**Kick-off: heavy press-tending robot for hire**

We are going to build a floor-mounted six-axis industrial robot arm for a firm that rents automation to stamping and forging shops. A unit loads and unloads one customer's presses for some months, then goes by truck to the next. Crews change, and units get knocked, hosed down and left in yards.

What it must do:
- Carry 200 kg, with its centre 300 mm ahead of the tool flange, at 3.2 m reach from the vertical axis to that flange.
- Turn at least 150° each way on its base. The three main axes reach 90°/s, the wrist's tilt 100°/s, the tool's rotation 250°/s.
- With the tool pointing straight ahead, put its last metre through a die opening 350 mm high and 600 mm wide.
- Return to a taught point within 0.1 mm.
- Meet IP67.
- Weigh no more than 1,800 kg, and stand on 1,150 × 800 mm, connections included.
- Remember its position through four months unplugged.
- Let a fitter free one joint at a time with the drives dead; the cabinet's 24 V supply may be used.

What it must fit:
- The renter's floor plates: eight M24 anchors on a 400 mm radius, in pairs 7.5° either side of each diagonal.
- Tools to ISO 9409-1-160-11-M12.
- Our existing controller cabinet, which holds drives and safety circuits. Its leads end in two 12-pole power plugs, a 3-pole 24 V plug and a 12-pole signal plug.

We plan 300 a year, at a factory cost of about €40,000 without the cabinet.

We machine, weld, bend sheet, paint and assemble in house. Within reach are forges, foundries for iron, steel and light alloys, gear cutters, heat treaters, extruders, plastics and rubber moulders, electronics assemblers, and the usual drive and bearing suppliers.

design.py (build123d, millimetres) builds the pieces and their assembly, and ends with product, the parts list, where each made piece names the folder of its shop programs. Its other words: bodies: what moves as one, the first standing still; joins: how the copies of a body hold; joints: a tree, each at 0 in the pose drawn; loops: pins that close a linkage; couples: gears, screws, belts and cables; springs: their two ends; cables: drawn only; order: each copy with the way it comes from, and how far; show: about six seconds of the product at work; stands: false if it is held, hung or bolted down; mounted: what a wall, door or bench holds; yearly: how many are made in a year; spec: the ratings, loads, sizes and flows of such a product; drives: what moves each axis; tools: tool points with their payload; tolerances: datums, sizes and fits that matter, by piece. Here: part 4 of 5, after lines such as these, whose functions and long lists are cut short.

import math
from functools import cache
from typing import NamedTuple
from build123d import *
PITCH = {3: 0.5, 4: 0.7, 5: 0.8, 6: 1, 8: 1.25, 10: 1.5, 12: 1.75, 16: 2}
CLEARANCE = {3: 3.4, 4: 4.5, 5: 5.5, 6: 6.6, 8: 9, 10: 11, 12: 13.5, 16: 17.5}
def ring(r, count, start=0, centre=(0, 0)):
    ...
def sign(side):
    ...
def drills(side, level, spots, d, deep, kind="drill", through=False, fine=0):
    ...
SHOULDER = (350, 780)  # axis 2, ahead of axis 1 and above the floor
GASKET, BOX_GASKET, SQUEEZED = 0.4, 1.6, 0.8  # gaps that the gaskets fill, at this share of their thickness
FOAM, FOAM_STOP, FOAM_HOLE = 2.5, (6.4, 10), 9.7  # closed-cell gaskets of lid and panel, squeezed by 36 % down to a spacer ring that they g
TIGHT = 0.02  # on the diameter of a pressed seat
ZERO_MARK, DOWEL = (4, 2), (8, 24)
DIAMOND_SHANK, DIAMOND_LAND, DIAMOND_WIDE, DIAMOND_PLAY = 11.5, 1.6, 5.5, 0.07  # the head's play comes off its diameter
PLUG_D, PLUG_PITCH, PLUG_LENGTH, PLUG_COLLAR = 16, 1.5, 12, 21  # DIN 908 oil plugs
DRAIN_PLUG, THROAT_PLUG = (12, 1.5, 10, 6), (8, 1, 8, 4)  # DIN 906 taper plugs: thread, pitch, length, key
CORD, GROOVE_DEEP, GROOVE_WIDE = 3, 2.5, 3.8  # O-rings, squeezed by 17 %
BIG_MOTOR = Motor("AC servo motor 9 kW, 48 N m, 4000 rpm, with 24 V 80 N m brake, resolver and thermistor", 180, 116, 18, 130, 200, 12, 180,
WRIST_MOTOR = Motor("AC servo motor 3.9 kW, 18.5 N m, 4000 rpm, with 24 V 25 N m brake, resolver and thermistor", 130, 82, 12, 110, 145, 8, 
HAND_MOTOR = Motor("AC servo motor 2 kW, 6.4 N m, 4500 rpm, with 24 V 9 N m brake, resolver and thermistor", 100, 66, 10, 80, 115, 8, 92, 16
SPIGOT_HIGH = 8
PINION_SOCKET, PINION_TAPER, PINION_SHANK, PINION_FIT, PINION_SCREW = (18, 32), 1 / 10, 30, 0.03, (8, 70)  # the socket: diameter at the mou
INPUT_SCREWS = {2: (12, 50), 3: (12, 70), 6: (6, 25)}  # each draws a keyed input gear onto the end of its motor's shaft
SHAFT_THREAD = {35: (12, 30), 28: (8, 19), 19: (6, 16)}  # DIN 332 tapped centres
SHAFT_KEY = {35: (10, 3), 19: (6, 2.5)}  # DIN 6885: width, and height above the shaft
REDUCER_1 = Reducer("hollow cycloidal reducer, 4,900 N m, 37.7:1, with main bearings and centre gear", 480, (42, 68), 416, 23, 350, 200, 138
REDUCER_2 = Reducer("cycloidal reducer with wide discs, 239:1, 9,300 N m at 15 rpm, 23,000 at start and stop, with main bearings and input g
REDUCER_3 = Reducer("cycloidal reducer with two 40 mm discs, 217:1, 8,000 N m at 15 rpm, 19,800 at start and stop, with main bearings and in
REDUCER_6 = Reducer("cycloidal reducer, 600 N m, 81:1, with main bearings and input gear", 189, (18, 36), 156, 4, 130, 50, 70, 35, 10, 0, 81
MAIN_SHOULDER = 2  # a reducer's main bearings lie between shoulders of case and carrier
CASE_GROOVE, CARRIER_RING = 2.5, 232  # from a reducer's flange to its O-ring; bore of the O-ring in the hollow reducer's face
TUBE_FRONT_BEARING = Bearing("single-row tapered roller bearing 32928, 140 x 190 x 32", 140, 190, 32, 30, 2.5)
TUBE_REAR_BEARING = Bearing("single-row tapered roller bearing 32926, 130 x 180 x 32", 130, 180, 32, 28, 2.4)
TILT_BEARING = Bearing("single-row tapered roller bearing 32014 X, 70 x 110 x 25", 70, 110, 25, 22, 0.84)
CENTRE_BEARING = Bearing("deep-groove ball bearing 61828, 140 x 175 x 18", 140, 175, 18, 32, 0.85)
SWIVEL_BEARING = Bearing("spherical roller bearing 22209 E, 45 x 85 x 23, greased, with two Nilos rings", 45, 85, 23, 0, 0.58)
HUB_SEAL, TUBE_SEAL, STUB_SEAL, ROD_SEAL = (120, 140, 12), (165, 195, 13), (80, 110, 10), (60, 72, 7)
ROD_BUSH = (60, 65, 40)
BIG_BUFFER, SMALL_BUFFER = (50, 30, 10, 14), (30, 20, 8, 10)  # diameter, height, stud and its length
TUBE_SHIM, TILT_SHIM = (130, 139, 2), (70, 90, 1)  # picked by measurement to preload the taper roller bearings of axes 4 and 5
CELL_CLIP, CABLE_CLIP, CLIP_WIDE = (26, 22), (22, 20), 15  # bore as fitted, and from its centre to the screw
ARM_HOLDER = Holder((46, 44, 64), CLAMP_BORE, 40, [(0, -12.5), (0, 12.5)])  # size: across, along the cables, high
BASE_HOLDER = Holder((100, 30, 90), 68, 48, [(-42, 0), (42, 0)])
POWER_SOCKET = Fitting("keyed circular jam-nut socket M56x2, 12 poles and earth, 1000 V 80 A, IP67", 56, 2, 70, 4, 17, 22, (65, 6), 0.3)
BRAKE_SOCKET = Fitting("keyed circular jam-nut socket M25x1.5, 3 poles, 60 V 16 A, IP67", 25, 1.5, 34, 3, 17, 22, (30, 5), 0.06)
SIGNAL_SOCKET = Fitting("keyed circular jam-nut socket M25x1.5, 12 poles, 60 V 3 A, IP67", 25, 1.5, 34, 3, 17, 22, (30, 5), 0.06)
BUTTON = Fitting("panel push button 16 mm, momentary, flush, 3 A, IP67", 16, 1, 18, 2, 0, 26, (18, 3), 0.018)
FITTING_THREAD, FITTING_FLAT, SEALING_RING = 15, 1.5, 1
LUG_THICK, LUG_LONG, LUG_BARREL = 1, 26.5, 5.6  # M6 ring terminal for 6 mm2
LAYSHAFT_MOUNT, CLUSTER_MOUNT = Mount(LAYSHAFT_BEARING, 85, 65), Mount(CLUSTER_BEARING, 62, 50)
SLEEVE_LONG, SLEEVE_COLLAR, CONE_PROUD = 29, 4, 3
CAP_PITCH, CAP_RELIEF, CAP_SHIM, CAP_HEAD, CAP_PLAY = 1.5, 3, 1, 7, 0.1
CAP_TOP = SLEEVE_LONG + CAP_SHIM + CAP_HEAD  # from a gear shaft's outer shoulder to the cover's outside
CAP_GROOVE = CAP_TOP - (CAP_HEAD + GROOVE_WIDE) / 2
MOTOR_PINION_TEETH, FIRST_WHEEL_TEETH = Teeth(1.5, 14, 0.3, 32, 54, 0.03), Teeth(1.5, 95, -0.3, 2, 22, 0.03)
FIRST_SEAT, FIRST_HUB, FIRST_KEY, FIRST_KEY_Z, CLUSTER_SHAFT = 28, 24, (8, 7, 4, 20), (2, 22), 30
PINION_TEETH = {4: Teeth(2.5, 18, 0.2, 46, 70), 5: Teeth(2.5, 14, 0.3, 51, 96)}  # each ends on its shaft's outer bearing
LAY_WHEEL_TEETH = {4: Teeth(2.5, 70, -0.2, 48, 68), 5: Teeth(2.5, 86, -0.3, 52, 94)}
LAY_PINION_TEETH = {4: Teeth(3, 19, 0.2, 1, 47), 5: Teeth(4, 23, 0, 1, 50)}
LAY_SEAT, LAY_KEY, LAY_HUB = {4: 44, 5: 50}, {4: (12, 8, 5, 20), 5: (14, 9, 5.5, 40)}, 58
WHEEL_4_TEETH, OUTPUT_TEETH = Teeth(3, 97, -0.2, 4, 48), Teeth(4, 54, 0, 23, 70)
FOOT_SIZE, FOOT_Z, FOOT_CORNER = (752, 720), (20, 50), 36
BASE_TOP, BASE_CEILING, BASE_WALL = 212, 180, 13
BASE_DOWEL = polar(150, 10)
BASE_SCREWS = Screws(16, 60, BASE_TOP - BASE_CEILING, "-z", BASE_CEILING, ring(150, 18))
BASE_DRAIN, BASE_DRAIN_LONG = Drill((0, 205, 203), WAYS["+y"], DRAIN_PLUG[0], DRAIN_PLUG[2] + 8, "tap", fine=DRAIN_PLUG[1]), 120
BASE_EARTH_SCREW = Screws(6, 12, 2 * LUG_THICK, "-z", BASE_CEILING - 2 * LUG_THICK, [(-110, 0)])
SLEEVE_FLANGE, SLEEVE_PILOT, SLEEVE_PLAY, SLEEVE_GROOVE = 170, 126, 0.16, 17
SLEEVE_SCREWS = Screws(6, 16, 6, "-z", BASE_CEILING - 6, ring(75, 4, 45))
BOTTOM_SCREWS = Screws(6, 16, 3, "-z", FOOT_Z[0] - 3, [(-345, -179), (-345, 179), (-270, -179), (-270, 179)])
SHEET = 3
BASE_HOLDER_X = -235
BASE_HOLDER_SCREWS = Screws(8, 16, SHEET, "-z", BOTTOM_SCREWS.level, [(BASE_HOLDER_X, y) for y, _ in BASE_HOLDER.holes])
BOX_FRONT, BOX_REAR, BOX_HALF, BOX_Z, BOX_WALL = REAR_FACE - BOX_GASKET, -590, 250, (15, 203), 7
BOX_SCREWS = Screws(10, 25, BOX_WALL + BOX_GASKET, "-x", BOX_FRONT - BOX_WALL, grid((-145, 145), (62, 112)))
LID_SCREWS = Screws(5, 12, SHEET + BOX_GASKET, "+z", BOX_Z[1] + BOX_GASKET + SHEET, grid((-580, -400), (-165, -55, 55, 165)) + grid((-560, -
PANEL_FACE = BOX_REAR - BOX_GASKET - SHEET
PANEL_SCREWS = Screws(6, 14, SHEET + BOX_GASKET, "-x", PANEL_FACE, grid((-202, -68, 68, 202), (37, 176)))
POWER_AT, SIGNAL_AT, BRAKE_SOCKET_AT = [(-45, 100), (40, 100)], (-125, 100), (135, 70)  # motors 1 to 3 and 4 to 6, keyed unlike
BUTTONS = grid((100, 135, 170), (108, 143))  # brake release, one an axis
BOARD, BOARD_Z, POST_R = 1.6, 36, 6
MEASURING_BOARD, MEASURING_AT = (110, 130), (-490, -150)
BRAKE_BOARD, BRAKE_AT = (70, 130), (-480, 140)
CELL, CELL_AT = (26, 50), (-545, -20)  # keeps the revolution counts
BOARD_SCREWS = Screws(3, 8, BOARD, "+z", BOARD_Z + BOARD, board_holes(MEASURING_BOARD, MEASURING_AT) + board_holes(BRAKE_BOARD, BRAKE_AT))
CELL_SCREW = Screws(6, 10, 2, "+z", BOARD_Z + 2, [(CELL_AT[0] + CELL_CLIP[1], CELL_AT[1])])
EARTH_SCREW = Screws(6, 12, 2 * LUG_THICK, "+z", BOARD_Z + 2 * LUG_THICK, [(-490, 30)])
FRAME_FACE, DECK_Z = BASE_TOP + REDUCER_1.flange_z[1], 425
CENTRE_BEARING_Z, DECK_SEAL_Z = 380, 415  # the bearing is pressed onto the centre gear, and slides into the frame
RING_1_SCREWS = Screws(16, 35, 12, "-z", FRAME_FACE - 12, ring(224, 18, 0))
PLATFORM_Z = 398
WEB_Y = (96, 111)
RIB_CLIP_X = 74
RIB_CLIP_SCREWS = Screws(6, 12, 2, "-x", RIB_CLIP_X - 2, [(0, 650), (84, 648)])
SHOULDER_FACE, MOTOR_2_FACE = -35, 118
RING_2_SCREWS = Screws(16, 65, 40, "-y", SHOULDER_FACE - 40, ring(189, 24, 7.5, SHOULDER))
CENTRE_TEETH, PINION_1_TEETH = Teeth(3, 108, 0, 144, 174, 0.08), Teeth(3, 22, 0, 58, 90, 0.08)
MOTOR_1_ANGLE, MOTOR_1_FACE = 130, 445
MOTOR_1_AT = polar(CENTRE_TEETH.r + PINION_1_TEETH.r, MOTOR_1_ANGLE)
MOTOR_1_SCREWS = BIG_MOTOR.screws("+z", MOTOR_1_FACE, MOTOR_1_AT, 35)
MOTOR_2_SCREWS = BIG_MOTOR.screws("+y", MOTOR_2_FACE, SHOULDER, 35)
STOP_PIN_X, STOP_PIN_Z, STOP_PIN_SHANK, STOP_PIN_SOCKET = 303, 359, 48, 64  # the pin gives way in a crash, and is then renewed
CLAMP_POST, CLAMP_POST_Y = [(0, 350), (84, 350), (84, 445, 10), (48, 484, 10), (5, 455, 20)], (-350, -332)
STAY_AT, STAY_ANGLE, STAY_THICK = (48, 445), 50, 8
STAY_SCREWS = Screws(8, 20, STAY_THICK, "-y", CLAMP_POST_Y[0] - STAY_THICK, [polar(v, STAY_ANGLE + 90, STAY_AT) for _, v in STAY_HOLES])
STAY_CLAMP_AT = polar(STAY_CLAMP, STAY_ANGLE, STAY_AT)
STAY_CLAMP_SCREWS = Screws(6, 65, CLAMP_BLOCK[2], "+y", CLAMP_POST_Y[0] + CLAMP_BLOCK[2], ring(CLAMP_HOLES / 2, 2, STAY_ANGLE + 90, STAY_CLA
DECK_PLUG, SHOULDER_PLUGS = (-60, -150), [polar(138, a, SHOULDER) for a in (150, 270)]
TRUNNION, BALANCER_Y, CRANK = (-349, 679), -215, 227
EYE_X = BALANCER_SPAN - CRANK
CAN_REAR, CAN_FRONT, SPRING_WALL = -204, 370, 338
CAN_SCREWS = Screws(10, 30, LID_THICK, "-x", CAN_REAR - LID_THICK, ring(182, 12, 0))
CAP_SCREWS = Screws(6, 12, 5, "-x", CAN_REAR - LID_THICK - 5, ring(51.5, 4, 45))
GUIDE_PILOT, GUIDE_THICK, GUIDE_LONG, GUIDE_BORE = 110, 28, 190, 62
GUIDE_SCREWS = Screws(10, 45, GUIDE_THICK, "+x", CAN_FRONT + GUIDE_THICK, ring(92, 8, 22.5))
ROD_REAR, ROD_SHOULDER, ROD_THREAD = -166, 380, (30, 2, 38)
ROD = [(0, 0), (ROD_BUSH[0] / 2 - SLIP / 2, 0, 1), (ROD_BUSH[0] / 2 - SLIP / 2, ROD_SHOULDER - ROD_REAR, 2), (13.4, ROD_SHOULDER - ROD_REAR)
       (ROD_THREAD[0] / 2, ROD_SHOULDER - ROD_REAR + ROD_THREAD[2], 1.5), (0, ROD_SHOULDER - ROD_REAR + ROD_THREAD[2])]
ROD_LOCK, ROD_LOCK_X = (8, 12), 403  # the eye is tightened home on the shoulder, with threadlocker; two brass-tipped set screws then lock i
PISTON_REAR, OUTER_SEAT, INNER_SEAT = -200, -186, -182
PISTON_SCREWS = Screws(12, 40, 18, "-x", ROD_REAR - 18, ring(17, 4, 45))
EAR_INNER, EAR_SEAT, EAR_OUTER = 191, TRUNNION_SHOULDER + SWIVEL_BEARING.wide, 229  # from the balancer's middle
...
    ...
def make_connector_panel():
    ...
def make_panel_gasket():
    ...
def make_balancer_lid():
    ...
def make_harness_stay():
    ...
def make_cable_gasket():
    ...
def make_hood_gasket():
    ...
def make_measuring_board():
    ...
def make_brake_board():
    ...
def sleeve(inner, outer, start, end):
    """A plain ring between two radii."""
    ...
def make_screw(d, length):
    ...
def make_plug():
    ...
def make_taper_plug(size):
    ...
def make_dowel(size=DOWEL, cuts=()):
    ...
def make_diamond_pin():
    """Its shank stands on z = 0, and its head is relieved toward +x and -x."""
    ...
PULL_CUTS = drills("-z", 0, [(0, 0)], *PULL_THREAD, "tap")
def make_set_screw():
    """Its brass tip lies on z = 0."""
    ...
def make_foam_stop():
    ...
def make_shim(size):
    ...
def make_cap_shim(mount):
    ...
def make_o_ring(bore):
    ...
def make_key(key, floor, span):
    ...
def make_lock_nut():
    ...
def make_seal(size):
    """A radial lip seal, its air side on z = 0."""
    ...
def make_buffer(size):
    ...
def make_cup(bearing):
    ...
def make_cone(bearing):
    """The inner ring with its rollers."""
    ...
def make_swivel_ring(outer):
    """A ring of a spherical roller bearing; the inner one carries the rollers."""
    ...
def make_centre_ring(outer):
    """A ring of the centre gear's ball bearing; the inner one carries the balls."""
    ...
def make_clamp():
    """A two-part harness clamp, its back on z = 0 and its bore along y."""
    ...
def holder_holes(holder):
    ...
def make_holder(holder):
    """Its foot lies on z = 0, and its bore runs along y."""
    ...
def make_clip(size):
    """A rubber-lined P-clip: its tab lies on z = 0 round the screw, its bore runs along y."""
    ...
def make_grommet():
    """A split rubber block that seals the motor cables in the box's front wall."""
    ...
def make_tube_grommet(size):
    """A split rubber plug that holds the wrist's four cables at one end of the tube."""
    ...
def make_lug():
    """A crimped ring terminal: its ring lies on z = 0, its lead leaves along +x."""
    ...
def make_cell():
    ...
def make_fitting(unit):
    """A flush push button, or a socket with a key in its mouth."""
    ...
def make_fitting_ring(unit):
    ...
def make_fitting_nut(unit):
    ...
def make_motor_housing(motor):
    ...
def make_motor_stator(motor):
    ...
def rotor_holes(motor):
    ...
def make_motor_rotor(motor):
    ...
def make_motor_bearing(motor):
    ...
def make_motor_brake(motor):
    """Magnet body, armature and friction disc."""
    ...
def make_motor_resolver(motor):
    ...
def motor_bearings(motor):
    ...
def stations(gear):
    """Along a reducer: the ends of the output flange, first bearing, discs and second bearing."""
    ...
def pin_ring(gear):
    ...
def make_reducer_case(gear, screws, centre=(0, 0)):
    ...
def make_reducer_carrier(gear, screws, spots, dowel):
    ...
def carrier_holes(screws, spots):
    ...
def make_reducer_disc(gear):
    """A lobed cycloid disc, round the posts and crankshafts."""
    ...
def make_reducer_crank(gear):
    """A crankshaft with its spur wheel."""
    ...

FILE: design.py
def make_reducer_bearing(gear):
    flange, first, _, _ = stations(gear)
    return turned([(0.43 * gear.carrier + 4.03, 0, 1), (pin_ring(gear) + MAIN_SHOULDER, 0, 1), (pin_ring(gear) + MAIN_SHOULDER, first - flange - 1, 1), (0.43 * gear.carrier + 4.03, first - flange - 1, 1)])


def make_reducer_seal(gear):
    return make_seal((gear.carrier, 2 * (pin_ring(gear) + MAIN_SHOULDER), 7))


def make_input_gear(gear, motor, face):
    """The input gear, which slides over the key of a motor whose flange is at z = face."""
    start, mouth, (wide, high) = stations(gear)[3] + 1, face - SPIGOT_HIGH - 2, SHAFT_KEY[motor.shaft]
    hub, end, bore = motor.shaft / 2 + high + 4, min(gear.length + gear.wider, face - motor.reach - 3), (motor.shaft + TIGHT) / 2
    with BuildPart() as piece:
        spin(chamfered([(0, start), (gear.sun, start, 1), (gear.sun, end), (hub, end, 1), (hub, mouth, 1), (bore, mouth, 0.5), (bore, face - motor.reach), (0, face - motor.reach)]))
        prism(oblong((0, -wide / 2), (motor.shaft / 2 + high + 0.3, wide / 2)), "z", face - motor.reach, mouth, CUT)
        machine(drills("-z", start, [(0, 0)], CLEARANCE[SHAFT_THREAD[motor.shaft][0]], face - motor.reach - start, through=True))
    return piece.part


def make_centre_gear():
    """The hollow reducer's input: a spur wheel over the sun that drives the crankshafts."""
    gear, teeth = REDUCER_1, CENTRE_TEETH
    start, shoulder, r = stations(gear)[3], CENTRE_BEARING_Z - BASE_TOP, CENTRE_BEARING.bore / 2
    return turned([(gear.bore / 2, start), (gear.sun, start), (gear.sun, teeth.start), (teeth.tip, teeth.start), (teeth.tip, teeth.end), (145, teeth.end), (142, teeth.start + 12), (r + 4, teeth.start + 12), (r + 4, shoulder),
                   (r + TIGHT / 2, shoulder), (r + TIGHT / 2, shoulder + CENTRE_BEARING.wide, 1), (gear.bore / 2, shoulder + CENTRE_BEARING.wide)], teeth=[teeth])


# ---------------------------------------------------------------- places

PINION_1_TURN = meshing(CENTRE_TEETH, 0, MOTOR_1_ANGLE, PINION_1_TEETH)
LAYSHAFT_4_TURN = meshing(WHEEL_4_TEETH, 0, 0, LAY_PINION_TEETH[4])
CLUSTER_4_TURN = meshing(LAY_WHEEL_TEETH[4], LAYSHAFT_4_TURN, CLUSTER_4_ANGLE, PINION_TEETH[4])
ROTOR_4_TURN = meshing(FIRST_WHEEL_TEETH, CLUSTER_4_TURN, MOTOR_4_ANGLE, MOTOR_PINION_TEETH)
LAYSHAFT_5_TURN = meshing(OUTPUT_TEETH, 0, 180, LAY_PINION_TEETH[5])
CLUSTER_5_TURN = meshing(LAY_WHEEL_TEETH[5], LAYSHAFT_5_TURN, 180, PINION_TEETH[5])
ROTOR_5_TURN = meshing(FIRST_WHEEL_TEETH, CLUSTER_5_TURN, 180, MOTOR_PINION_TEETH)

MOTOR_AT = {1: stand("-z", MOTOR_1_FACE, MOTOR_1_AT), 2: stand("-y", MOTOR_2_FACE, SHOULDER), 3: HOUSING * stand("-y", MOTOR_3_FACE, AXIS_3),
            4: HOUSING * stand("-x", MOTOR_4_FACE, MOTOR_4_AT, -MOTOR_4_ANGLE), 5: WRIST * stand("-y", MOTOR_5_FACE, MOTOR_5_AT, 180), 6: WRIST * stand("+x", MOTOR_6_FACE)}
ROTOR_AT = {axis: place * Rot(0, 0, {1: -PINION_1_TURN, 4: MOTOR_4_ANGLE - ROTOR_4_TURN, 5: ROTOR_5_TURN - 180}.get(axis, 0)) for axis, place in MOTOR_AT.items()}
MOTORS = {"Main motor": (BIG_MOTOR, (1, 2, 3)), "Wrist motor": (WRIST_MOTOR, (4, 5)), "Flange motor": (HAND_MOTOR, (6,))}
MOTOR_OF = {axis: unit for unit, axes in MOTORS.values() for axis in axes}
REDUCERS = {1: REDUCER_1, 2: REDUCER_2, 3: REDUCER_3, 6: REDUCER_6}
REDUCER_AT = {1: stand("+z", BASE_TOP), 2: stand("+y", HUB_2_FACE, SHOULDER), 3: HOUSING * stand("+y", HUB_3_FACE, AXIS_3), 6: WRIST * stand("-x", CARRIER_6_X)}
CARRIER_HOLES = {1: (BASE_SCREWS, BASE_SCREWS.spots), 2: (HUB_2_SCREWS, flipped(HUB_2_SCREWS.spots)), 3: (HUB_3_SCREWS, flipped(HUB_3_SPOTS)), 6: (TOOL_SCREWS, flipped(TOOL_SCREWS.spots))}
CARRIER_DOWELS = dict(zip(REDUCERS, [BASE_DOWEL, *flipped([HUB_2_DOWEL, HUB_3_DOWEL, TOOL_DOWEL])]))

COVER_PINS, OVAL_PINS = [HOUSING * stand("-x", CASE_FACE + DIAMOND_SHANK, spot) for spot in COVER_DOWELS], [WRIST * stand("-y", GEAR_FACE + DIAMOND_SHANK, spot) for spot in OVAL_DOWELS[1:]]
DOWELS = [COVER_PINS[1], OVAL_PINS[0]]
DIAMOND_PINS = [aimed(COVER_PINS[0], DOWELS[0]), aimed(OVAL_PINS[1], DOWELS[1]), *[aimed(REDUCER_AT[axis] * Pos(*spot, -DOWEL[1] / 2), REDUCER_AT[axis]) for axis, spot in CARRIER_DOWELS.items()],
                aimed(WRIST * stand("-x", WRIST_FACE + DOWEL[1] / 2, WRIST_DOWEL), WRIST), aimed(WRIST * stand("-y", TILT_FACE + 5.5 + DOWEL[1] / 2, OUTPUT_DOWEL), WRIST)]
TUBE_AT = HOUSING * stand("+x", 0)
LAYSHAFT_SEATS = {4: HOUSING * stand("-x", GEARS_4_X, LAYSHAFT_4_AT, 180), 5: WRIST * stand("-y", GEARS_5_Y, LAYSHAFT_5_AT)}
CLUSTER_SEATS = {4: HOUSING * stand("-x", GEARS_4_X, CLUSTER_4_AT, 180), 5: WRIST * stand("-y", GEARS_5_Y, CLUSTER_5_AT)}
LAYSHAFT_PLACES = {4: LAYSHAFT_SEATS[4] * Rot(0, 0, 180 - LAYSHAFT_4_TURN), 5: LAYSHAFT_SEATS[5] * Rot(0, 0, LAYSHAFT_5_TURN)}
CLUSTER_PLACES = {4: CLUSTER_SEATS[4] * Rot(0, 0, 180 - CLUSTER_4_TURN), 5: CLUSTER_SEATS[5] * Rot(0, 0, CLUSTER_5_TURN)}
MOUNTS = {"Layshaft": (LAYSHAFT_MOUNT, LAYSHAFT_SEATS), "Cluster": (CLUSTER_MOUNT, CLUSTER_SEATS)}
EYE_AT = BALANCER * stand("-y", 0, (EYE_X, 0))
SWIVELS = [EYE_AT, *[BALANCER * stand("-y", way * (EAR_SEAT - SWIVEL_BEARING.wide / 2)) for way in (-1, 1)]]
TAPER_BEARINGS = {
    "Tube front bearing": (TUBE_FRONT_BEARING, [HOUSING * stand("+x", FRONT_SEAT)]),
    "Tube rear bearing": (TUBE_REAR_BEARING, [HOUSING * stand("-x", REAR_SEAT)]),
    "Tilt bearing": (TILT_BEARING, [WRIST * stand("+y", OVAL_CEILING - TILT_BEARING.wide), WRIST * stand("+y", STUB_SEAT)]),
    **{f"{name} bearing": (mount.bearing, [seat * end for axis, seat in seats.items() for end in (Pos(0, 0, -mount.bearing.wide), Pos(0, 0, PINION_TEETH[axis].end + mount.bearing.wide) * Rot(180, 0, 0))])
       for name, (mount, seats) in MOUNTS.items()}}
O_RINGS = {  # the bore of each, and where it lies
    **{f"{name} O-ring": (unit.spigot - 2 * GROOVE_DEEP, [MOTOR_AT[axis] * Pos(0, 0, GROOVE_WIDE / 2) for axis in axes]) for name, (unit, axes) in MOTORS.items()},
    **{f"Reducer {axis} O-ring": (gear.case - 2 * GROOVE_DEEP, [REDUCER_AT[axis] * Pos(0, 0, gear.flange_z[1] + CASE_GROOVE + GROOVE_WIDE / 2)]) for axis, gear in REDUCERS.items()},
    **{f"{name} O-ring": (mount.sleeve - 2 * GROOVE_DEEP, [seat * Pos(0, 0, PINION_TEETH[axis].end + CAP_GROOVE + GROOVE_WIDE / 2) for axis, seat in seats.items()]) for name, (mount, seats) in MOUNTS.items()},
    "Carrier O-ring": (CARRIER_RING, [stand("+z", BASE_TOP + GROOVE_DEEP - CORD / 2)]),
    "Sleeve O-ring": (SLEEVE_PILOT - 2 * GROOVE_DEEP, [stand("+z", SLEEVE_SCREWS.level + SLEEVE_GROOVE + GROOVE_WIDE / 2)]),
    "Stub O-ring": (STUB_PILOT - 2 * GROOVE_DEEP, [WRIST * stand("-y", STUB_FACE - STUB_GROOVE - GROOVE_WIDE / 2)])}
FITTINGS = {"Power socket": (POWER_SOCKET, POWER_AT), "Brake socket": (BRAKE_SOCKET, [BRAKE_SOCKET_AT]), "Signal socket": (SIGNAL_SOCKET, [SIGNAL_AT]), "Brake release button": (BUTTON, BUTTONS)}
DRAINS = [(GROUND, BASE_DRAIN), *[(HOUSING, port) for port in HOUSING_PORTS], *[(WRIST, port) for port in TILT_PORTS]]
LUGS = [stand("+z", BOARD_Z, EARTH_SCREW.spots[0], 180), stand("+z", BOARD_Z + LUG_THICK, EARTH_SCREW.spots[0]), stand("-z", BASE_CEILING, BASE_EARTH_SCREW.spots[0], -90),
        stand("-z", BASE_CEILING - LUG_THICK, BASE_EARTH_SCREW.spots[0], 90), ARM * stand("-y", ARM_EARTH_SCREW.level + LUG_THICK, ARM_EARTH_SCREW.spots[0], 232)]
CABLE_CLIPS = [HOUSING * stand("-z", LOOP_CLIP_Z, LOOP_SCREW.spots[0], -90), *[stand("-x", RIB_CLIP_X, spot, turn) for spot, turn in zip(RIB_CLIP_SCREWS.spots, (180, -90))],
               WRIST * stand("+y", FAR_FLOOR, FAR_CLIP_SCREW.spots[0], 90)]
HOLDERS = [ARM * stand("+y", HOLDER_FACE, spot, 90 - lean) for spot, lean, _ in HOLDER_PADS]
FOAM_STOPS = [*[stand("+z", BOX_Z[1], spot) for spot in LID_SCREWS.spots], *[stand("-x", BOX_REAR, spot) for spot in PANEL_SCREWS.spots]]
SCREW_SETS = {  # the set, the link in whose sizes it is given, and the body that it moves with
    "Base screw": (BASE_SCREWS, GROUND, "base"), "Sleeve screw": (SLEEVE_SCREWS, GROUND, "base"), "Bottom screw": (BOTTOM_SCREWS, GROUND, "base"), "Box screw": (BOX_SCREWS, GROUND, "base"),
    "Lid screw": (LID_SCREWS, GROUND, "base"), "Panel screw": (PANEL_SCREWS, GROUND, "base"), "Box earth screw": (EARTH_SCREW, GROUND, "base"), "Base earth screw": (BASE_EARTH_SCREW, GROUND, "base"),
    "Board screw": (BOARD_SCREWS, GROUND, "base"), "Battery screw": (CELL_SCREW, GROUND, "base"), "Base holder screw": (BASE_HOLDER_SCREWS, GROUND, "base"),
    "Reducer 1 screw": (RING_1_SCREWS, GROUND, "frame"), "Motor 1 screw": (MOTOR_1_SCREWS, GROUND, "frame"), "Reducer 2 screw": (RING_2_SCREWS, GROUND, "frame"), "Motor 2 screw": (MOTOR_2_SCREWS, GROUND, "frame"),
    "Bracket screw": (BRACKET_SCREWS, GROUND, "frame"), "Stay screw": (STAY_SCREWS, GROUND, "frame"), "Stay clamp screw": (STAY_CLAMP_SCREWS, GROUND, "frame"), "Rib clip screw": (RIB_CLIP_SCREWS, GROUND, "frame"),
    "Balancer lid screw": (CAN_SCREWS, BALANCER, "balancer"), "Balancer cap screw": (CAP_SCREWS, BALANCER, "balancer"), "Guide screw": (GUIDE_SCREWS, BALANCER, "balancer"), "Piston screw": (PISTON_SCREWS, BALANCER, "rod"),
    "Shoulder screw": (HUB_2_SCREWS, ARM, "lower arm"), "Elbow screw": (HUB_3_SCREWS, ARM, "lower arm"), "Rod pin screw": (PIN_SCREW, ARM, "lower arm"),
    "Arm holder screw": (HOLDER_SCREWS, ARM, "lower arm"), "Arm earth screw": (ARM_EARTH_SCREW, ARM, "lower arm"), "Wrist clip screw": (FAR_CLIP_SCREW, WRIST, "wrist"),
    "Reducer 3 screw": (RING_3_SCREWS, HOUSING, "housing"), "Motor 3 screw": (MOTOR_3_SCREWS, HOUSING, "housing"), "Motor 4 screw": (MOTOR_4_SCREWS, HOUSING, "housing"), "Gear cover screw": (COVER_SCREWS, HOUSING, "housing"),
    "Black cap screw": (BLACK_CAP_SCREWS, HOUSING, "housing"), "Housing clamp screw": (HOUSING_CLAMP_SCREWS, HOUSING, "housing"), "Loop clip screw": (LOOP_SCREW, HOUSING, "housing"),
    "Wrist screw": (WRIST_SCREWS, WRIST, "wrist"), "Oval cover screw": (OVAL_SCREWS, WRIST, "wrist"), "Motor 5 screw": (MOTOR_5_SCREWS, WRIST, "wrist"), "Stub screw": (STUB_SCREWS, WRIST, "wrist"),
    "Cable cover screw": (FAR_SCREWS, WRIST, "wrist"), "Output gear screw": (OUTPUT_SCREWS, WRIST, "tilt"), "Reducer 6 screw": (RING_6_SCREWS, WRIST, "tilt"), "Motor 6 screw": (MOTOR_6_SCREWS, WRIST, "tilt"),
    "Hood screw": (HOOD_SCREWS, WRIST, "tilt"), "Tool flange screw": (TOOL_SCREWS, WRIST, "flange")}


def copies(piece, places):
    return [place * piece for place in places]


def screws(name):
    group, link, _ = SCREW_SETS[name]
    return copies(make_screw(group.d, group.length), [link * stand(group.side, group.level, spot) for spot in group.spots])


def motor_parts(name, make, places=MOTOR_AT):
    motor, axes = MOTORS[name]
    inside = motor_bearings(motor) if make is make_motor_bearing else [Location()]
    return copies(make(motor), [places[axis] * place for axis in axes for place in inside])


def reducer_parts(axis, make):
    gear = REDUCERS[axis]
    flange, first, discs, _ = stations(gear)
    inside = {make_reducer_disc: [Pos(0, 0, first), Pos(0, 0, (first + discs) / 2 + 0.5) * Rot(0, 0, 120)], make_reducer_crank: [Pos(*spot) for spot in ring(gear.cranks, 3)],
              make_reducer_bearing: [Pos(0, 0, flange + 0.5), Pos(0, 0, discs + 0.5)], make_reducer_seal: [Pos(0, 0, gear.case_z)]}.get(make, [Location()])
    return copies(make(gear), [REDUCER_AT[axis] * place for place in inside])


def o_rings(name):
    return copies(make_o_ring(O_RINGS[name][0]), O_RINGS[name][1])


def fittings(name, make):
    unit, spots = FITTINGS[name]
    return copies(make(unit), [stand("-x", PANEL_FACE, spot) for spot in spots])


def taper_plugs(size, ports, sunk):
    """Each is made up tight below its face."""
    return copies(make_taper_plug(size), [link * facing(port.at, port.out).location * Pos(0, 0, -sunk) for link, port in ports])


def bearing_rings(name, make):
    return copies(make(TAPER_BEARINGS[name][0]), TAPER_BEARINGS[name][1])


def mount_parts(name, make, z=0):
    """Sleeves and caps are measured from their shafts' outer shoulders."""
    mount, seats = MOUNTS[name]
    return copies(make(mount), [seat * Pos(0, 0, PINION_TEETH[axis].end + z) for axis, seat in seats.items()])


def input_screw(axis):
    return REDUCER_AT[axis] * stand("-z", stations(REDUCERS[axis])[3] + 1) * make_screw(*INPUT_SCREWS[axis])


if __name__ == "__main__":
    assembly = Compound(children=[
        GROUND * make_base(),  # Base-1
        stand("+z", BOTTOM_SCREWS.level) * make_bottom_plate(),  # Bottom plate-1
        stand("+z", FOOT_Z[0], (BASE_HOLDER_X, 0), 90) * make_holder(BASE_HOLDER),  # Base holder-1
        *screws("Base holder screw"),  # Base holder screw
        stand("+z", SLEEVE_SCREWS.level) * make_cable_sleeve(),  # Cable sleeve-1
        GROUND * make_box(),  # Connection box-1
        stand("+x", BOX_FRONT) * make_box_gasket(),  # Box gasket-1
        stand("+x", BOX_FRONT - BOX_WALL) * make_grommet(),  # Cable grommet-1
        stand("+z", BOX_Z[1] + (BOX_GASKET - FOAM) / 2) * make_lid_gasket(),  # Lid gasket-1
        stand("+z", BOX_Z[1] + BOX_GASKET) * make_box_lid(),  # Box lid-1
        stand("+x", BOX_REAR - (BOX_GASKET + FOAM) / 2) * make_panel_gasket(),  # Panel gasket-1
        stand("+x", PANEL_FACE) * make_connector_panel(),  # Connector panel-1
        *fittings("Power socket", make_fitting),  # Power socket
        *fittings("Power socket", make_fitting_ring),  # Power socket ring
        *fittings("Power socket", make_fitting_nut),  # Power socket nut
        *fittings("Brake socket", make_fitting),  # Brake socket
        *fittings("Brake socket", make_fitting_ring),  # Brake socket ring
        *fittings("Brake socket", make_fitting_nut),  # Brake socket nut
        *copies(make_foam_stop(), FOAM_STOPS),  # Gasket spacer
        *fittings("Signal socket", make_fitting),  # Signal socket
        *fittings("Signal socket", make_fitting_ring),  # Signal socket ring
        *fittings("Signal socket", make_fitting_nut),  # Signal socket nut
        *fittings("Brake release button", make_fitting),  # Brake release button
        *fittings("Brake release button", make_fitting_ring),  # Brake release button ring
        *fittings("Brake release button", make_fitting_nut),  # Brake release button nut
        stand("+z", BOARD_Z, MEASURING_AT) * make_measuring_board(),  # Measuring board-1
        stand("+z", BOARD_Z, BRAKE_AT) * make_brake_board(),  # Brake board-1
        stand("+y", CELL_AT[1], (CELL_AT[0], BOARD_Z + 2 + CELL_CLIP[0] / 2)) * make_cell(),  # Battery-1
        stand("+z", BOARD_Z, CELL_SCREW.spots[0]) * make_clip(CELL_CLIP),  # Battery clip-1
        *copies(make_clip(CABLE_CLIP), CABLE_CLIPS),  # Cable clip
        *copies(make_lug(), LUGS),  # Earth terminal
        *taper_plugs(DRAIN_PLUG, DRAINS, 3),  # Drain plug
        *o_rings("Sleeve O-ring"),  # Sleeve O-ring
        *o_rings("Carrier O-ring"),  # Carrier O-ring
        *o_rings("Reducer 1 O-ring"),  # Reducer 1 O-ring
        *o_rings("Reducer 2 O-ring"),  # Reducer 2 O-ring
        *o_rings("Reducer 3 O-ring"),  # Reducer 3 O-ring
        *o_rings("Reducer 6 O-ring"),  # Reducer 6 O-ring
        *o_rings("Main motor O-ring"),  # Main motor O-ring
        *o_rings("Wrist motor O-ring"),  # Wrist motor O-ring
        *o_rings("Flange motor O-ring"),  # Flange motor O-ring
        *o_rings("Stub O-ring"),  # Stub O-ring
        *screws("Base screw"),  # Base screw
        *screws("Sleeve screw"),  # Sleeve screw
        *screws("Bottom screw"),  # Bottom screw
        *screws("Box screw"),  # Box screw
        *screws("Lid screw"),  # Lid screw
        *screws("Panel screw"),  # Panel screw
        *screws("Box earth screw"),  # Box earth screw
        *screws("Base earth screw"),  # Base earth screw
        *screws("Board screw"),  # Board screw
        *screws("Battery screw"),  # Battery screw
        REDUCER_AT[1] * make_reducer_case(REDUCER_1, RING_1_SCREWS),  # Reducer 1 case-1
        REDUCER_AT[1] * make_reducer_carrier(REDUCER_1, *CARRIER_HOLES[1], CARRIER_DOWELS[1]),  # Reducer 1 carrier-1
        *reducer_parts(1, make_reducer_disc),  # Reducer 1 disc
        *reducer_parts(1, make_reducer_crank),  # Reducer 1 crank
        *reducer_parts(1, make_reducer_bearing),  # Reducer 1 main bearing
        *reducer_parts(1, make_reducer_seal),  # Reducer 1 seal
        REDUCER_AT[1] * make_centre_gear(),  # Reducer 1 input gear-1
        stand("+z", CENTRE_BEARING_Z) * make_centre_ring(True),  # Centre bearing outer ring-1
        stand("+z", CENTRE_BEARING_Z) * make_centre_ring(False),  # Centre bearing inner ring-1
        GROUND * make_frame(),  # Frame-1
        GROUND * make_bracket(),  # Balancer bracket-1
        *copies(make_dowel((BRACKET_DOWEL[0] + TIGHT, BRACKET_DOWEL[1]), PULL_CUTS), [stand("+z", PLATFORM_Z - BRACKET_DOWEL[1] / 2, spot) for spot in BRACKET_DOWELS]),  # Bracket dowel
        stand("+z", STOP_PIN_Z, (STOP_PIN_X, 0)) * make_stop_pin(),  # Stop pin-1
        ROTOR_AT[1] * make_pinion_1(),  # Axis 1 pinion-1
        *copies(make_seal(HUB_SEAL), [stand("-z", DECK_SEAL_Z), HOUSING * stand("+x", REAR_SEAL_X), WRIST * stand("-y", GEAR_FLOOR + HUB_SEAL[2])]),  # Hub seal
        *copies(make_plug(), [stand("+z", DECK_Z - 1, DECK_PLUG), *[stand("+y", WEB_Y[1] - 1, spot) for spot in SHOULDER_PLUGS], HOUSING * stand("-x", COVER_BACK, COVER_PLUG), *[WRIST * stand("-y", y, spot) for spot, y in OVAL_PLUGS]]),  # Oil plug
        stand("-y", CLAMP_POST_Y[0], STAY_AT, STAY_ANGLE) * make_harness_stay(),  # Harness stay-1
        *copies(make_clamp(), [stand("+y", CLAMP_POST_Y[0], STAY_CLAMP_AT, -STAY_ANGLE - 90), HOUSING * stand("-y", HOUSING_CLAMP_Y, HOUSING_CLAMP)]),  # Harness clamp
        REDUCER_AT[2] * make_reducer_case(REDUCER_2, RING_2_SCREWS, SHOULDER),  # Reducer 2 case-1
        REDUCER_AT[2] * make_reducer_carrier(REDUCER_2, *CARRIER_HOLES[2], CARRIER_DOWELS[2]),  # Reducer 2 carrier-1
        *reducer_parts(2, make_reducer_disc),  # Reducer 2 disc
        *reducer_parts(2, make_reducer_crank),  # Reducer 2 crank
        *reducer_parts(2, make_reducer_bearing),  # Reducer 2 main bearing
        *reducer_parts(2, make_reducer_seal),  # Reducer 2 seal
        REDUCER_AT[2] * make_input_gear(REDUCER_2, BIG_MOTOR, MOTOR_2_FACE - HUB_2_FACE),  # Reducer 2 input gear-1
        input_screw(2),  # Input gear 2 screw-1
        *screws("Reducer 1 screw"),  # Reducer 1 screw
        *screws("Motor 1 screw"),  # Motor 1 screw
        *screws("Reducer 2 screw"),  # Reducer 2 screw
        *screws("Motor 2 screw"),  # Motor 2 screw
        *screws("Bracket screw"),  # Bracket screw
        *screws("Stay screw"),  # Stay screw
        *screws("Stay clamp screw"),  # Stay clamp screw
        *screws("Rib clip screw"),  # Rib clip screw
        *motor_parts("Main motor", make_motor_housing),  # Main motor housing
        *motor_parts("Main motor", make_motor_stator),  # Main motor stator
        *motor_parts("Main motor", make_motor_rotor, ROTOR_AT),  # Main motor rotor
        *motor_parts("Main motor", make_motor_bearing),  # Main motor bearing
        *motor_parts("Main motor", make_motor_brake),  # Main motor brake
        *motor_parts("Main motor", make_motor_resolver),  # Main motor resolver
        *motor_parts("Wrist motor", make_motor_housing),  # Wrist motor housing
        *motor_parts("Wrist motor", make_motor_stator),  # Wrist motor stator
        *motor_parts("Wrist motor", make_motor_rotor, ROTOR_AT),  # Wrist motor rotor
        *motor_parts("Wrist motor", make_motor_bearing),  # Wrist motor bearing
        *motor_parts("Wrist motor", make_motor_brake),  # Wrist motor brake
        *motor_parts("Wrist motor", make_motor_resolver),  # Wrist motor resolver
        *motor_parts("Flange motor", make_motor_housing),  # Flange motor housing
        *motor_parts("Flange motor", make_motor_stator),  # Flange motor stator
        *motor_parts("Flange motor", make_motor_rotor, ROTOR_AT),  # Flange motor rotor
        *motor_parts("Flange motor", make_motor_bearing),  # Flange motor bearing
        *motor_parts("Flange motor", make_motor_brake),  # Flange motor brake
        *motor_parts("Flange motor", make_motor_resolver),  # Flange motor resolver
        BALANCER * make_balancer_housing(),  # Balancer housing-1
        BALANCER * stand("+x", CAN_SCREWS.level) * make_balancer_lid(),  # Balancer lid-1
        BALANCER * stand("-x", CAN_SCREWS.level) * make_balancer_cap(),  # Balancer cap-1
        BALANCER * stand("+x", CAN_FRONT) * make_rod_guide(),  # Rod guide-1

        *copies(sleeve(ROD_BUSH[0] / 2, ROD_BUSH[1] / 2, 0, ROD_BUSH[2]), [BALANCER * stand("+x", CAN_FRONT + z) for z in (-44, -GUIDE_LONG)]),  # Rod bush
        BALANCER * stand("-x", CAN_FRONT - 4 + ROD_SEAL[2]) * make_seal(ROD_SEAL),  # Rod wiper-1
        BALANCER * stand("+x", ROD_REAR) * make_piston_rod(),  # Piston rod-1
        BALANCER * stand("+x", PISTON_REAR) * make_piston(),  # Piston-1
        BALANCER * stand("+x", OUTER_SEAT) * make_outer_spring(),  # Outer spring-1
        BALANCER * stand("+x", INNER_SEAT) * make_inner_spring(),  # Inner spring-1
        EYE_AT * make_rod_eye(),  # Rod eye-1
        *copies(make_set_screw(), [BALANCER * stand(side, sign(side) * ROD_THREAD[0] / 2, (ROD_LOCK_X, 0)) for side in ("+z", "-z")]),  # Rod lock screw
        *copies(make_trunnion_cap(), [stand(side, BALANCER_Y + sign(side) * (EAR_OUTER - CAP_THICK), TRUNNION) for side in ("-y", "+y")]),  # Trunnion cap
        *copies(make_swivel_ring(True), SWIVELS),  # Swivel bearing outer ring
        *copies(make_swivel_ring(False), SWIVELS),  # Swivel bearing inner ring
        *screws("Balancer lid screw"),  # Balancer lid screw
        *screws("Balancer cap screw"),  # Balancer cap screw
        *screws("Guide screw"),  # Guide screw
        *screws("Piston screw"),  # Piston screw
        ARM * make_lower_arm(),  # Lower arm-1
        ARM * stand("+y", BALANCER_Y - FORK_HALF, CRANK_AT) * make_rod_pin(),  # Rod pin-1
        ARM * stand("+y", BALANCER_Y - FORK_HALF, CRANK_AT) * make_pin_bush(),  # Rod pin bush-1
        *screws("Rod pin screw"),  # Rod pin screw
        *copies(make_holder(ARM_HOLDER), HOLDERS),  # Arm holder
        *screws("Arm holder screw"),  # Arm holder screw
        *screws("Arm earth screw"),  # Arm earth screw
        *copies(make_buffer(BIG_BUFFER), [ARM * facing(*place).location for place in ARM_BUFFERS]),  # Shoulder buffer
        *screws("Shoulder screw"),  # Shoulder screw
        *screws("Elbow screw"),  # Elbow screw
        REDUCER_AT[3] * make_reducer_case(REDUCER_3, RING_3_SCREWS, AXIS_3),  # Reducer 3 case-1
        REDUCER_AT[3] * make_reducer_carrier(REDUCER_3, *CARRIER_HOLES[3], CARRIER_DOWELS[3]),  # Reducer 3 carrier-1
        *reducer_parts(3, make_reducer_disc),  # Reducer 3 disc
        *reducer_parts(3, make_reducer_crank),  # Reducer 3 crank
        *reducer_parts(3, make_reducer_bearing),  # Reducer 3 main bearing
        *reducer_parts(3, make_reducer_seal),  # Reducer 3 seal
        REDUCER_AT[3] * make_input_gear(REDUCER_3, BIG_MOTOR, MOTOR_3_FACE - HUB_3_FACE),  # Reducer 3 input gear-1
        input_screw(3),  # Input gear 3 screw-1
        HOUSING * make_arm_housing(),  # Arm housing-1
        HOUSING * make_gear_cover(),  # Gear cover-1
        HOUSING * stand("-x", COVER_BACK) * make_black_cap(),  # Black cap-1
        HOUSING * stand("+x", CAP_GROMMET[0]) * make_tube_grommet(CAP_GROMMET),  # Cap grommet-1
        WRIST * stand("+x", TUBE_GROMMET[0]) * make_tube_grommet(TUBE_GROMMET),  # Tube grommet-1
        *copies(make_buffer(SMALL_BUFFER), [HOUSING * facing(*place).location for place in HOUSING_BUFFERS]),  # Elbow buffer
        *copies(make_dowel(), DOWELS),  # Dowel
        *copies(make_diamond_pin(), DIAMOND_PINS),  # Diamond pin
        TUBE_AT * make_tube_shaft(),  # Tube shaft-1
        TUBE_AT * Pos(0, 0, TUBE_SEAM) * make_tube_extension(),  # Tube extension-1
        TUBE_AT * Pos(0, 0, TUBE_SEAM) * make_tube_seam(),  # Tube seam-1
        TUBE_AT * make_key(WHEEL_4_KEY, TUBE_CUTS[0].floor, WHEEL_4_KEY_Z),  # Axis 4 key-1
        HOUSING * stand("-x", WHEEL_4_X) * make_wheel_4(),  # Axis 4 wheel-1
        HOUSING * stand("-x", WHEEL_4_X - WHEEL_4_HUB) * make_lock_nut(),  # Lock nut-1
        HOUSING * stand("-x", TUBE_SEAL_X + TUBE_SEAL[2]) * make_seal(TUBE_SEAL),  # Tube seal-1
        HOUSING * stand("-x", TUBE_COLLAR) * make_shim(TUBE_SHIM),  # Tube shim-1
        LAYSHAFT_PLACES[4] * make_layshaft(4),  # Axis 4 layshaft-1
        LAYSHAFT_PLACES[4] * make_key(LAY_KEY[4], LAYSHAFT_CUTS[4][0].floor, LAY_KEY_Z[4]),  # Axis 4 layshaft key-1
        LAYSHAFT_PLACES[4] * make_lay_wheel(4),  # Axis 4 layshaft wheel-1
        CLUSTER_PLACES[4] * make_pinion_shaft(4),  # Axis 4 pinion shaft-1
        *copies(make_first_wheel(), CLUSTER_PLACES.values()),  # First wheel
        *copies(make_key(FIRST_KEY, PINION_SHAFT_CUTS[0].floor, FIRST_KEY_Z), CLUSTER_PLACES.values()),  # First wheel key
        *copies(make_motor_pinion(), [ROTOR_AT[4], ROTOR_AT[5]]),  # Motor pinion
        *copies(make_screw(*PINION_SCREW), [ROTOR_AT[axis] * Pos(0, 0, MOTOR_PINION_TEETH.end) for axis in (4, 5)]),  # Motor pinion screw
        *mount_parts("Layshaft", make_shaft_sleeve),  # Layshaft sleeve
        *mount_parts("Layshaft", make_cap_shim, SLEEVE_LONG),  # Layshaft shim
        *mount_parts("Layshaft", make_shaft_cap),  # Layshaft cap
        *o_rings("Layshaft O-ring"),  # Layshaft O-ring
        *mount_parts("Cluster", make_shaft_sleeve),  # Cluster sleeve
        *mount_parts("Cluster", make_cap_shim, SLEEVE_LONG),  # Cluster shim
        *mount_parts("Cluster", make_shaft_cap),  # Cluster cap
        *o_rings("Cluster O-ring"),  # Cluster O-ring
        *bearing_rings("Tube front bearing", make_cup),  # Tube front bearing cup
        *bearing_rings("Tube front bearing", make_cone),  # Tube front bearing cone
        *bearing_rings("Tube rear bearing", make_cup),  # Tube rear bearing cup
        *bearing_rings("Tube rear bearing", make_cone),  # Tube rear bearing cone
        *bearing_rings("Tilt bearing", make_cup),  # Tilt bearing cup
        *bearing_rings("Tilt bearing", make_cone),  # Tilt bearing cone
        *bearing_rings("Layshaft bearing", make_cup),  # Layshaft bearing cup
        *bearing_rings("Layshaft bearing", make_cone),  # Layshaft bearing cone
        *bearing_rings("Cluster bearing", make_cup),  # Cluster bearing cup
        *bearing_rings("Cluster bearing", make_cone),  # Cluster bearing cone
        *screws("Reducer 3 screw"),  # Reducer 3 screw
        *screws("Motor 3 screw"),  # Motor 3 screw
        *screws("Motor 4 screw"),  # Motor 4 screw
        *screws("Gear cover screw"),  # Gear cover screw
        *screws("Black cap screw"),  # Black cap screw
        *screws("Housing clamp screw"),  # Housing clamp screw
        *screws("Loop clip screw"),  # Loop clip screw
        WRIST * make_wrist_housing(),  # Wrist housing-1
        WRIST * make_oval_cover(),  # Oval cover-1
        WRIST * make_cable_cover(),  # Cable cover-1
        WRIST * stand("-y", FAR_FACE + GASKET) * make_cable_gasket(),  # Cable cover gasket-1
        WRIST * stand("-y", OVAL_TOP + CAP_THICK) * make_tilt_cap(),  # Tilt cap-1
        CLUSTER_PLACES[5] * make_pinion_shaft(5),  # Axis 5 pinion shaft-1
        LAYSHAFT_PLACES[5] * make_layshaft(5),  # Layshaft-1
        LAYSHAFT_PLACES[5] * make_key(LAY_KEY[5], LAYSHAFT_CUTS[5][0].floor, LAY_KEY_Z[5]),  # Layshaft key-1
        LAYSHAFT_PLACES[5] * make_lay_wheel(5),  # Layshaft wheel-1
        WRIST * stand("-y", TILT_FACE) * make_output_gear(),  # Axis 5 output gear-1
        WRIST * stand("+y", OVAL_CEILING) * make_shim(TILT_SHIM),  # Tilt shim-1
        *taper_plugs(THROAT_PLUG, [(WRIST, port) for port in THROAT_PORTS], 0.5),  # Throat plug
        *taper_plugs(THROAT_PLUG, [(HOUSING, port) for port in CASE_PORTS] + [(WRIST, port) for port in CHEEK_PORTS], 1.5),  # Face plug
        WRIST * stand("-y", STUB_FACE) * make_cable_stub(),  # Cable stub-1
        WRIST * stand("-y", TILT_FAR_FACE - 1) * make_seal(STUB_SEAL),  # Stub seal-1
        WRIST * make_tilting_body(),  # Tilting body-1
        WRIST * stand("-x", TILT_REAR - GASKET) * make_motor_hood(),  # Motor hood-1
        WRIST * stand("-x", TILT_REAR) * make_hood_gasket(),  # Hood gasket-1
        REDUCER_AT[6] * make_reducer_case(REDUCER_6, RING_6_SCREWS),  # Reducer 6 case-1
        REDUCER_AT[6] * make_reducer_carrier(REDUCER_6, *CARRIER_HOLES[6], CARRIER_DOWELS[6]),  # Reducer 6 carrier-1
        *reducer_parts(6, make_reducer_disc),  # Reducer 6 disc
        *reducer_parts(6, make_reducer_crank),  # Reducer 6 crank
        *reducer_parts(6, make_reducer_bearing),  # Reducer 6 main bearing
        *reducer_parts(6, make_reducer_seal),  # Reducer 6 seal
        REDUCER_AT[6] * make_input_gear(REDUCER_6, HAND_MOTOR, CARRIER_6_X - MOTOR_6_FACE),  # Reducer 6 input gear-1
        input_screw(6),  # Input gear 6 screw-1
        WRIST * stand("+x", CARRIER_6_X) * make_tool_flange(),  # Tool flange-1
        *screws("Wrist screw"),  # Wrist screw
        *screws("Wrist clip screw"),  # Wrist clip screw
        *screws("Oval cover screw"),  # Oval cover screw
        *screws("Motor 5 screw"),  # Motor 5 screw
        *screws("Stub screw"),  # Stub screw
        *screws("Cable cover screw"),  # Cable cover screw
        *screws("Output gear screw"),  # Output gear screw
        *screws("Reducer 6 screw"),  # Reducer 6 screw
        *screws("Motor 6 screw"),  # Motor 6 screw
        *screws("Hood screw"),  # Hood screw
        *screws("Tool flange screw"),  # Tool flange screw
    ])


# ---------------------------------------------------------------- what the pieces are

WHITE, IRON, ALUMINIUM, ALLOY, GEAR_STEEL = "#e6e6e3 paint", "ductile iron", "aluminium A356", "alloy steel 42CrMo4", "case-hardening steel 16MnCr5"
MADE = {
    (IRON, WHITE): ["Base", "Frame", "Balancer bracket", "Balancer housing", "Rod guide", "Lower arm", "Arm housing", "Wrist housing", "Tilting body"],
    (IRON, "blackened steel"): ["Piston"],
    (ALUMINIUM, WHITE): ["Connection box", "Gear cover", "Oval cover", "Cable cover", "Motor hood"],
    ("aluminium 6061-T6", WHITE): ["Trunnion cap", "Balancer cap", "Tilt cap"],
    ("steel C45", WHITE): ["Layshaft cap", "Cluster cap"], ("steel C45", "steel"): ["Layshaft sleeve", "Cluster sleeve"],
    ("aluminium 6061-T6", "aluminium"): ["Cable sleeve"],
    ("aluminium 5052-H32", WHITE): ["Box lid", "Connector panel"],
    ("mild steel S235", WHITE): ["Bottom plate", "Harness stay"],
    ("structural steel S355", WHITE): ["Tube shaft", "Balancer lid"], ("cast steel", WHITE): ["Tube extension"],
    (ALLOY, WHITE): ["Stop pin", "Rod eye"], (ALLOY, "chrome"): ["Piston rod"], (ALLOY, "blackened steel"): ["Rod pin", "Rod pin bush", "Cable stub", "Tool flange"],
    (GEAR_STEEL, "steel"): ["Axis 1 pinion", "Axis 4 wheel", "Axis 4 layshaft", "Axis 4 layshaft wheel", "Axis 4 pinion shaft", "Motor pinion", "First wheel", "Axis 5 pinion shaft", "Layshaft", "Layshaft wheel", "Axis 5 output gear"],
    ("spring steel", "blackened steel"): ["Outer spring", "Inner spring"], ("acetal (POM)", "black plastic"): ["Black cap"],
    ("rubber NBR", "grey rubber"): ["Box gasket", "Cable cover gasket"], ("foam", "grey rubber"): ["Lid gasket", "Panel gasket"],
    ("FR4", "green"): ["Measuring board", "Brake board"], ("rubber NBR", "black rubber"): ["Hood gasket"]}


def thread(male, d, pitch, start, end):
    return {"male": male, "d": d, "pitch": pitch, "from": list(start), "to": list(end)}


def tapped(holes):
    return [thread(False, h.d, h.pitch, h.at, Vector(h.at) - Vector(h.out) * h.deep) for h in holes]


def bought(name, material, finish, kg, **more):
    return {"bought": name, "material": material, "finish": finish, "grams": round(1000 * kg, 2), **more}


def lip_seal(size, kind="radial lip seal"):
    return bought(f"{kind} {size[0]} x {size[1]} x {size[2]}, FKM", "rubber FKM", "black rubber", size[0] / 1600)


def taper_plug(size):
    d, pitch, long, key = size
    return bought(f"taper screw plug DIN906 M{d}x{pitch}, steel, hexagon socket {key}", "mild steel S235", "zinc steel", d ** 2 * long / 2e5, threads=[thread(True, d, pitch, (0, 0, 0), (0, 0, -long))])


def shim(size):
    return bought("shim ring {} x {} x {}, steel, ground".format(*size), "spring steel", "steel", (size[1] ** 2 - size[0] ** 2) * size[2] / 1.6e5)


def parallel_key(key):
    return bought(f"parallel key DIN 6885 A {key[0]} x {key[1]} x {key[3]}", "steel C45", "steel", key[0] * key[1] * key[3] / 1.4e5)


def holder(unit):
    name = f"split harness clamp, bore {unit.bore}, rubber-lined, with two M8 inserts in its foot"
    return bought(name, "PA6-GF30", "black plastic", math.prod(unit.size) / 1.3e6, threads=tapped(holder_holes(unit)))


def buffer(size):
    return bought(f"polyurethane stop buffer {size[0]} x {size[1]}, stud M{size[2]}", "polyurethane on a steel stud", "#d8d8d0 plastic", size[0] / 500, threads=[thread(True, size[2], PITCH[size[2]], (0, 0, 0), (0, 0, -size[3]))])


PIECES = {name: {"folder": name.lower().replace(" ", "_"), "material": material, "finish": finish} for (material, finish), names in MADE.items() for name in names}
PIECES["Piston rod"]["threads"] = [thread(True, *ROD_THREAD[:2], (0, 0, ROD[-1][1]), (0, 0, ROD[4][1]))]
PIECES["Rod eye"]["threads"] = tapped(EYE_CUTS[-1:])
for name, (mount, _) in MOUNTS.items():
    PIECES[f"{name} cap"]["threads"] = [thread(True, mount.thread, CAP_PITCH, (0, 0, mount.bearing.wide), (0, 0, CAP_TOP - CAP_HEAD - CAP_RELIEF))]
    PIECES[f"{name} sleeve"]["threads"] = [thread(False, mount.thread, CAP_PITCH, (0, 0, SLEEVE_LONG), (0, 0, mount.bearing.wide + 1))]
    PIECES[f"{name} shim"] = shim(mount.shim)
# Screws are of class 12.9 and go in with threadlocker, which also seals those in through holes
PIECES |= {name: {"bought": f"ISO4762 M{group.d}x{group.length}", "finish": "zinc steel" if body == "base" or name == "Oval cover screw" else WHITE} for name, (group, _, body) in SCREW_SETS.items()}
PIECES["Rod pin screw"]["finish"] = "blackened steel"
PIECES |= {f"Input gear {axis} screw": {"bought": "ISO4762 M{}x{}".format(*size)} for axis, size in INPUT_SCREWS.items()}
MOTOR_PARTS = {"housing": (0.25, "aluminium", WHITE), "stator": (0.38, "copper and electrical steel", "copper"), "rotor": (0.22, "steel and magnets", "steel"), "bearing": (0.01, "bearing steel 100Cr6", "ground steel"),
               "brake": (0.11, "steel", "blackened steel"), "resolver": (0.02, "copper and electrical steel", "brass")}
PIECES |= {f"{name} {part}": bought(motor.name, material, finish, share * motor.kg) for name, (motor, _) in MOTORS.items() for part, (share, material, finish) in MOTOR_PARTS.items()}
REDUCER_PARTS = {"case": (0.25, 1, WHITE), "carrier": (0.42, 1, WHITE), "disc": (0.113, 2, "ground steel"), "crank": (0.016, 3, "steel"), "main bearing": (0.021, 2, "ground steel"), "seal": (0.002, 1, "black rubber"), "input gear": (0.012, 1, "steel")}
PIECES |= {f"Reducer {axis} {part}": bought(gear.name, "rubber FKM" if part == "seal" else "bearing steel 100Cr6", finish, share * gear.kg) for axis, gear in REDUCERS.items() for part, (share, _, finish) in REDUCER_PARTS.items()}
for axis, grams in {1: 11500, 2: 770, 3: 960}.items():
    PIECES[f"Reducer {axis} input gear"]["grams"] = grams
for name, (unit, _) in MOTORS.items():
    PIECES[f"{name} rotor"]["threads"] = tapped(rotor_holes(unit))
PIECES |= {name: {"bought": f"ORING {bore:g}x{CORD}", "material": "rubber FKM", "finish": "black rubber"} for name, (bore, _) in O_RINGS.items()}
for name, (unit, _) in FITTINGS.items():
    PIECES[name] = bought(unit.name, "nickel brass", "nickel", 0.9 * unit.kg, threads=[thread(True, unit.d, unit.pitch, (0, 0, 0), (0, 0, -FITTING_THREAD))])
    PIECES[f"{name} ring"] = bought(unit.name, "rubber NBR", "black rubber", (unit.flange ** 2 - unit.d ** 2) * SEALING_RING / 1e6)
    PIECES[f"{name} nut"] = bought(unit.name, "nickel brass", "nickel", 0.1 * unit.kg, threads=[thread(False, unit.d, unit.pitch, (0, 0, -SHEET), (0, 0, -SHEET - unit.nut[1]))])
for axis, holes in CARRIER_HOLES.items():
    PIECES[f"Reducer {axis} carrier"]["threads"] = tapped(carrier_holes(*holes))
PIECES |= {f"{name} {part}": bought(bearing.name, "bearing steel 100Cr6", "ground steel", share * bearing.kg) for name, (bearing, _) in TAPER_BEARINGS.items() for part, share in (("cup", 0.35), ("cone", 0.65))}
PIECES |= {f"{name} bearing {part} ring": bought(bearing.name, "bearing steel 100Cr6", "ground steel", bearing.kg / 2) for name, bearing in (("Swivel", SWIVEL_BEARING), ("Centre", CENTRE_BEARING)) for part in ("outer", "inner")}
PIECES |= {
    "Hub seal": lip_seal(HUB_SEAL), "Tube seal": lip_seal(TUBE_SEAL), "Stub seal": lip_seal(STUB_SEAL), "Rod wiper": lip_seal(ROD_SEAL, "rod wiper seal"),
    "Rod bush": bought("wrapped composite bush 60 x 65 x 40", "steel, bronze and PTFE", "bronze", 0.15), "Shoulder buffer": buffer(BIG_BUFFER), "Elbow buffer": buffer(SMALL_BUFFER),
    "Oil plug": bought("screw plug DIN908 M16x1.5 with captive seal", "mild steel S235", "zinc steel", 0.022, threads=[thread(True, PLUG_D, PLUG_PITCH, (0, 0, 0), (0, 0, -PLUG_LENGTH))]),
    "Drain plug": taper_plug(DRAIN_PLUG), "Throat plug": taper_plug(THROAT_PLUG), "Face plug": taper_plug(THROAT_PLUG), "Tube shim": shim(TUBE_SHIM), "Tilt shim": shim(TILT_SHIM),
    "Bracket dowel": bought("pull dowel ISO 8735, {} m6 x {}, thread M8".format(*BRACKET_DOWEL), "bearing steel 100Cr6", "ground steel", 0.055, threads=tapped(PULL_CUTS)),
    "Rod lock screw": bought("socket set screw M{} x {} with brass tip".format(*ROD_LOCK), ALLOY, "blackened steel", 0.003, threads=[thread(True, ROD_LOCK[0], PITCH[ROD_LOCK[0]], (0, 0, ROD_LOCK[1]), (0, 0, 1.5))]),
    "Tube seam": bought("MAG welding wire 1.2 mm, ISO 14341-A G 46 4 M21 4Si1, as laid in the groove", "structural steel S355", WHITE, 1.4),
    "Gasket spacer": bought("spacer ring {} x {} x {}".format(*FOAM_STOP, BOX_GASKET), "stainless steel 304", "steel", 0.0006), "Arm holder": holder(ARM_HOLDER), "Base holder": holder(BASE_HOLDER),
    "Dowel": {"bought": "ISO2338 {}x{}".format(*DOWEL)}, "Motor pinion screw": {"bought": "ISO4762 M{}x{}".format(*PINION_SCREW)},
    "Diamond pin": bought("diamond dowel pin {} m6 x {}, hardened and ground, relieved head {:g}".format(*DOWEL, DOWEL[0] - DIAMOND_PLAY), "bearing steel 100Cr6", "ground steel", 0.0075),
    "Axis 4 key": parallel_key(WHEEL_4_KEY), "Axis 4 layshaft key": parallel_key(LAY_KEY[4]), "Layshaft key": parallel_key(LAY_KEY[5]), "First wheel key": parallel_key(FIRST_KEY),
    "Cable grommet": bought("split cable grommet block 220 x 73 x 23, stepped, thirteen cables of 5 to 14 mm, IP67", "rubber EPDM", "black rubber", 0.38),
    "Cap grommet": bought("split cable grommet 52, four cables of 6 to 10 mm, IP67", "rubber EPDM", "black rubber", 0.04), "Tube grommet": bought("split cable grommet 136, four cables of 6 to 10 mm", "rubber EPDM", "black rubber", 0.3),
    "Lock nut": bought("self-locking shaft nut M125x2, size KM 25, with friction ring", "steel C45", "blackened steel", 1.2, threads=[thread(False, *LOCK_NUT[:2], (0, 0, 0), (0, 0, LOCK_NUT[3]))]),
    "Harness clamp": bought("two-part clamp DIN 3015, group 5, bore 38", "aluminium", "#b9bbbd paint", 0.22),  # it squeezes the harness in a rubber sleeve
    "Battery clip": bought("rubber-lined loop clamp DIN 3016-1, 25 x 15", "steel", "black rubber", 0.025), "Cable clip": bought("rubber-lined loop clamp DIN 3016-1, 22 x 15", "steel", "black rubber", 0.022),
    "Earth terminal": bought("ring cable lug M6 for 6 mm2, crimped", "copper, tinned", "tin", 0.002),
    "Battery": bought("lithium thionyl chloride cell, size C, 3.6 V 8.5 Ah, with PTC fuse, lead and keyed plug", "steel", "#5b3f9e plastic", 0.055)}


# ---------------------------------------------------------------- what moves as one


def each(name, *numbers):
    """Copies of a piece, by number; of a screw set, all."""
    return [f"{name}-{k}" for k in numbers or range(1, len(SCREW_SETS[name][0].spots) + 1)]


def first(*names):
    return [f"{name}-1" for name in names]


def motor(axis, *parts):
    name, k = next((name, axes.index(axis) + 1) for name, (_, axes) in MOTORS.items() if axis in axes)
    return [copy for part in parts or MOTOR_PARTS for copy in each(f"{name} {part}", *((2 * k - 1, 2 * k) if part == "bearing" else (k,)))]


def reducer(axis, *parts):
    return [copy for part in parts or REDUCER_PARTS for copy in each(f"Reducer {axis} {part}", *range(1, (REDUCER_PARTS[part][1] if part in REDUCER_PARTS else 1) + 1))]


def mounts(axis, *parts):
    """The sleeves, shims, caps or O-rings of an axis's two gear shafts."""
    return [f"{name} {part}-{axis - 3}" for part in parts for name in MOUNTS]


def races(axis, part, *ends, names=MOUNTS):
    """The cups or cones of an axis's gear shafts, at their inner (0) or outer (1) ends."""
    return [f"{name} bearing {part}-{2 * axis - 7 + end}" for end in ends for name in names]


LAYSHAFTS = {4: "Axis 4 layshaft", 5: "Layshaft"}
STILL, CASE, CARRIER = ("housing", "stator", "bearing", "brake", "resolver", "O-ring"), ("case", "main bearing", "seal", "O-ring"), ("carrier", "disc", "crank")
THROAT_PLUGS = each("Throat plug", *range(1, len(THROAT_PORTS) + 1))
FACE_PLUGS = each("Face plug", *range(1, len(CASE_PORTS + CHEEK_PORTS) + 1))
CASE_PLUGS, CHEEK_PLUGS = FACE_PLUGS[:len(CASE_PORTS)], FACE_PLUGS[len(CASE_PORTS):]
BODIES = {
    "base": first("Base") + reducer(1, *CARRIER),
    "frame": first("Frame", "Balancer bracket", "Stop pin", "Hub seal", "Harness stay", "Harness clamp", "Centre bearing outer ring") + each("Oil plug", 1, 2, 3) + each("Trunnion cap", 1, 2) + each("Swivel bearing outer ring", 2, 3)
    + each("Bracket dowel", 1, 2) + each("Cable clip", 2, 3) + reducer(1, *CASE) + reducer(2, *CASE) + motor(1, *STILL) + motor(2, *STILL),
    "balancer": first("Balancer housing", "Balancer lid", "Balancer cap", "Rod guide", "Rod wiper", "Outer spring", "Inner spring") + each("Rod bush", 1, 2) + each("Swivel bearing inner ring", 2, 3),
    "rod": first("Piston rod", "Piston", "Rod eye", "Swivel bearing outer ring") + each("Rod lock screw", 1, 2),
    "lower arm": first("Lower arm", "Rod pin", "Rod pin bush", "Swivel bearing inner ring") + ["Earth terminal-5"] + each("Arm holder", 1, 2) + each("Diamond pin", 4, 5) + each("Shoulder buffer", 1, 2) + reducer(2, *CARRIER) + reducer(3, *CARRIER),
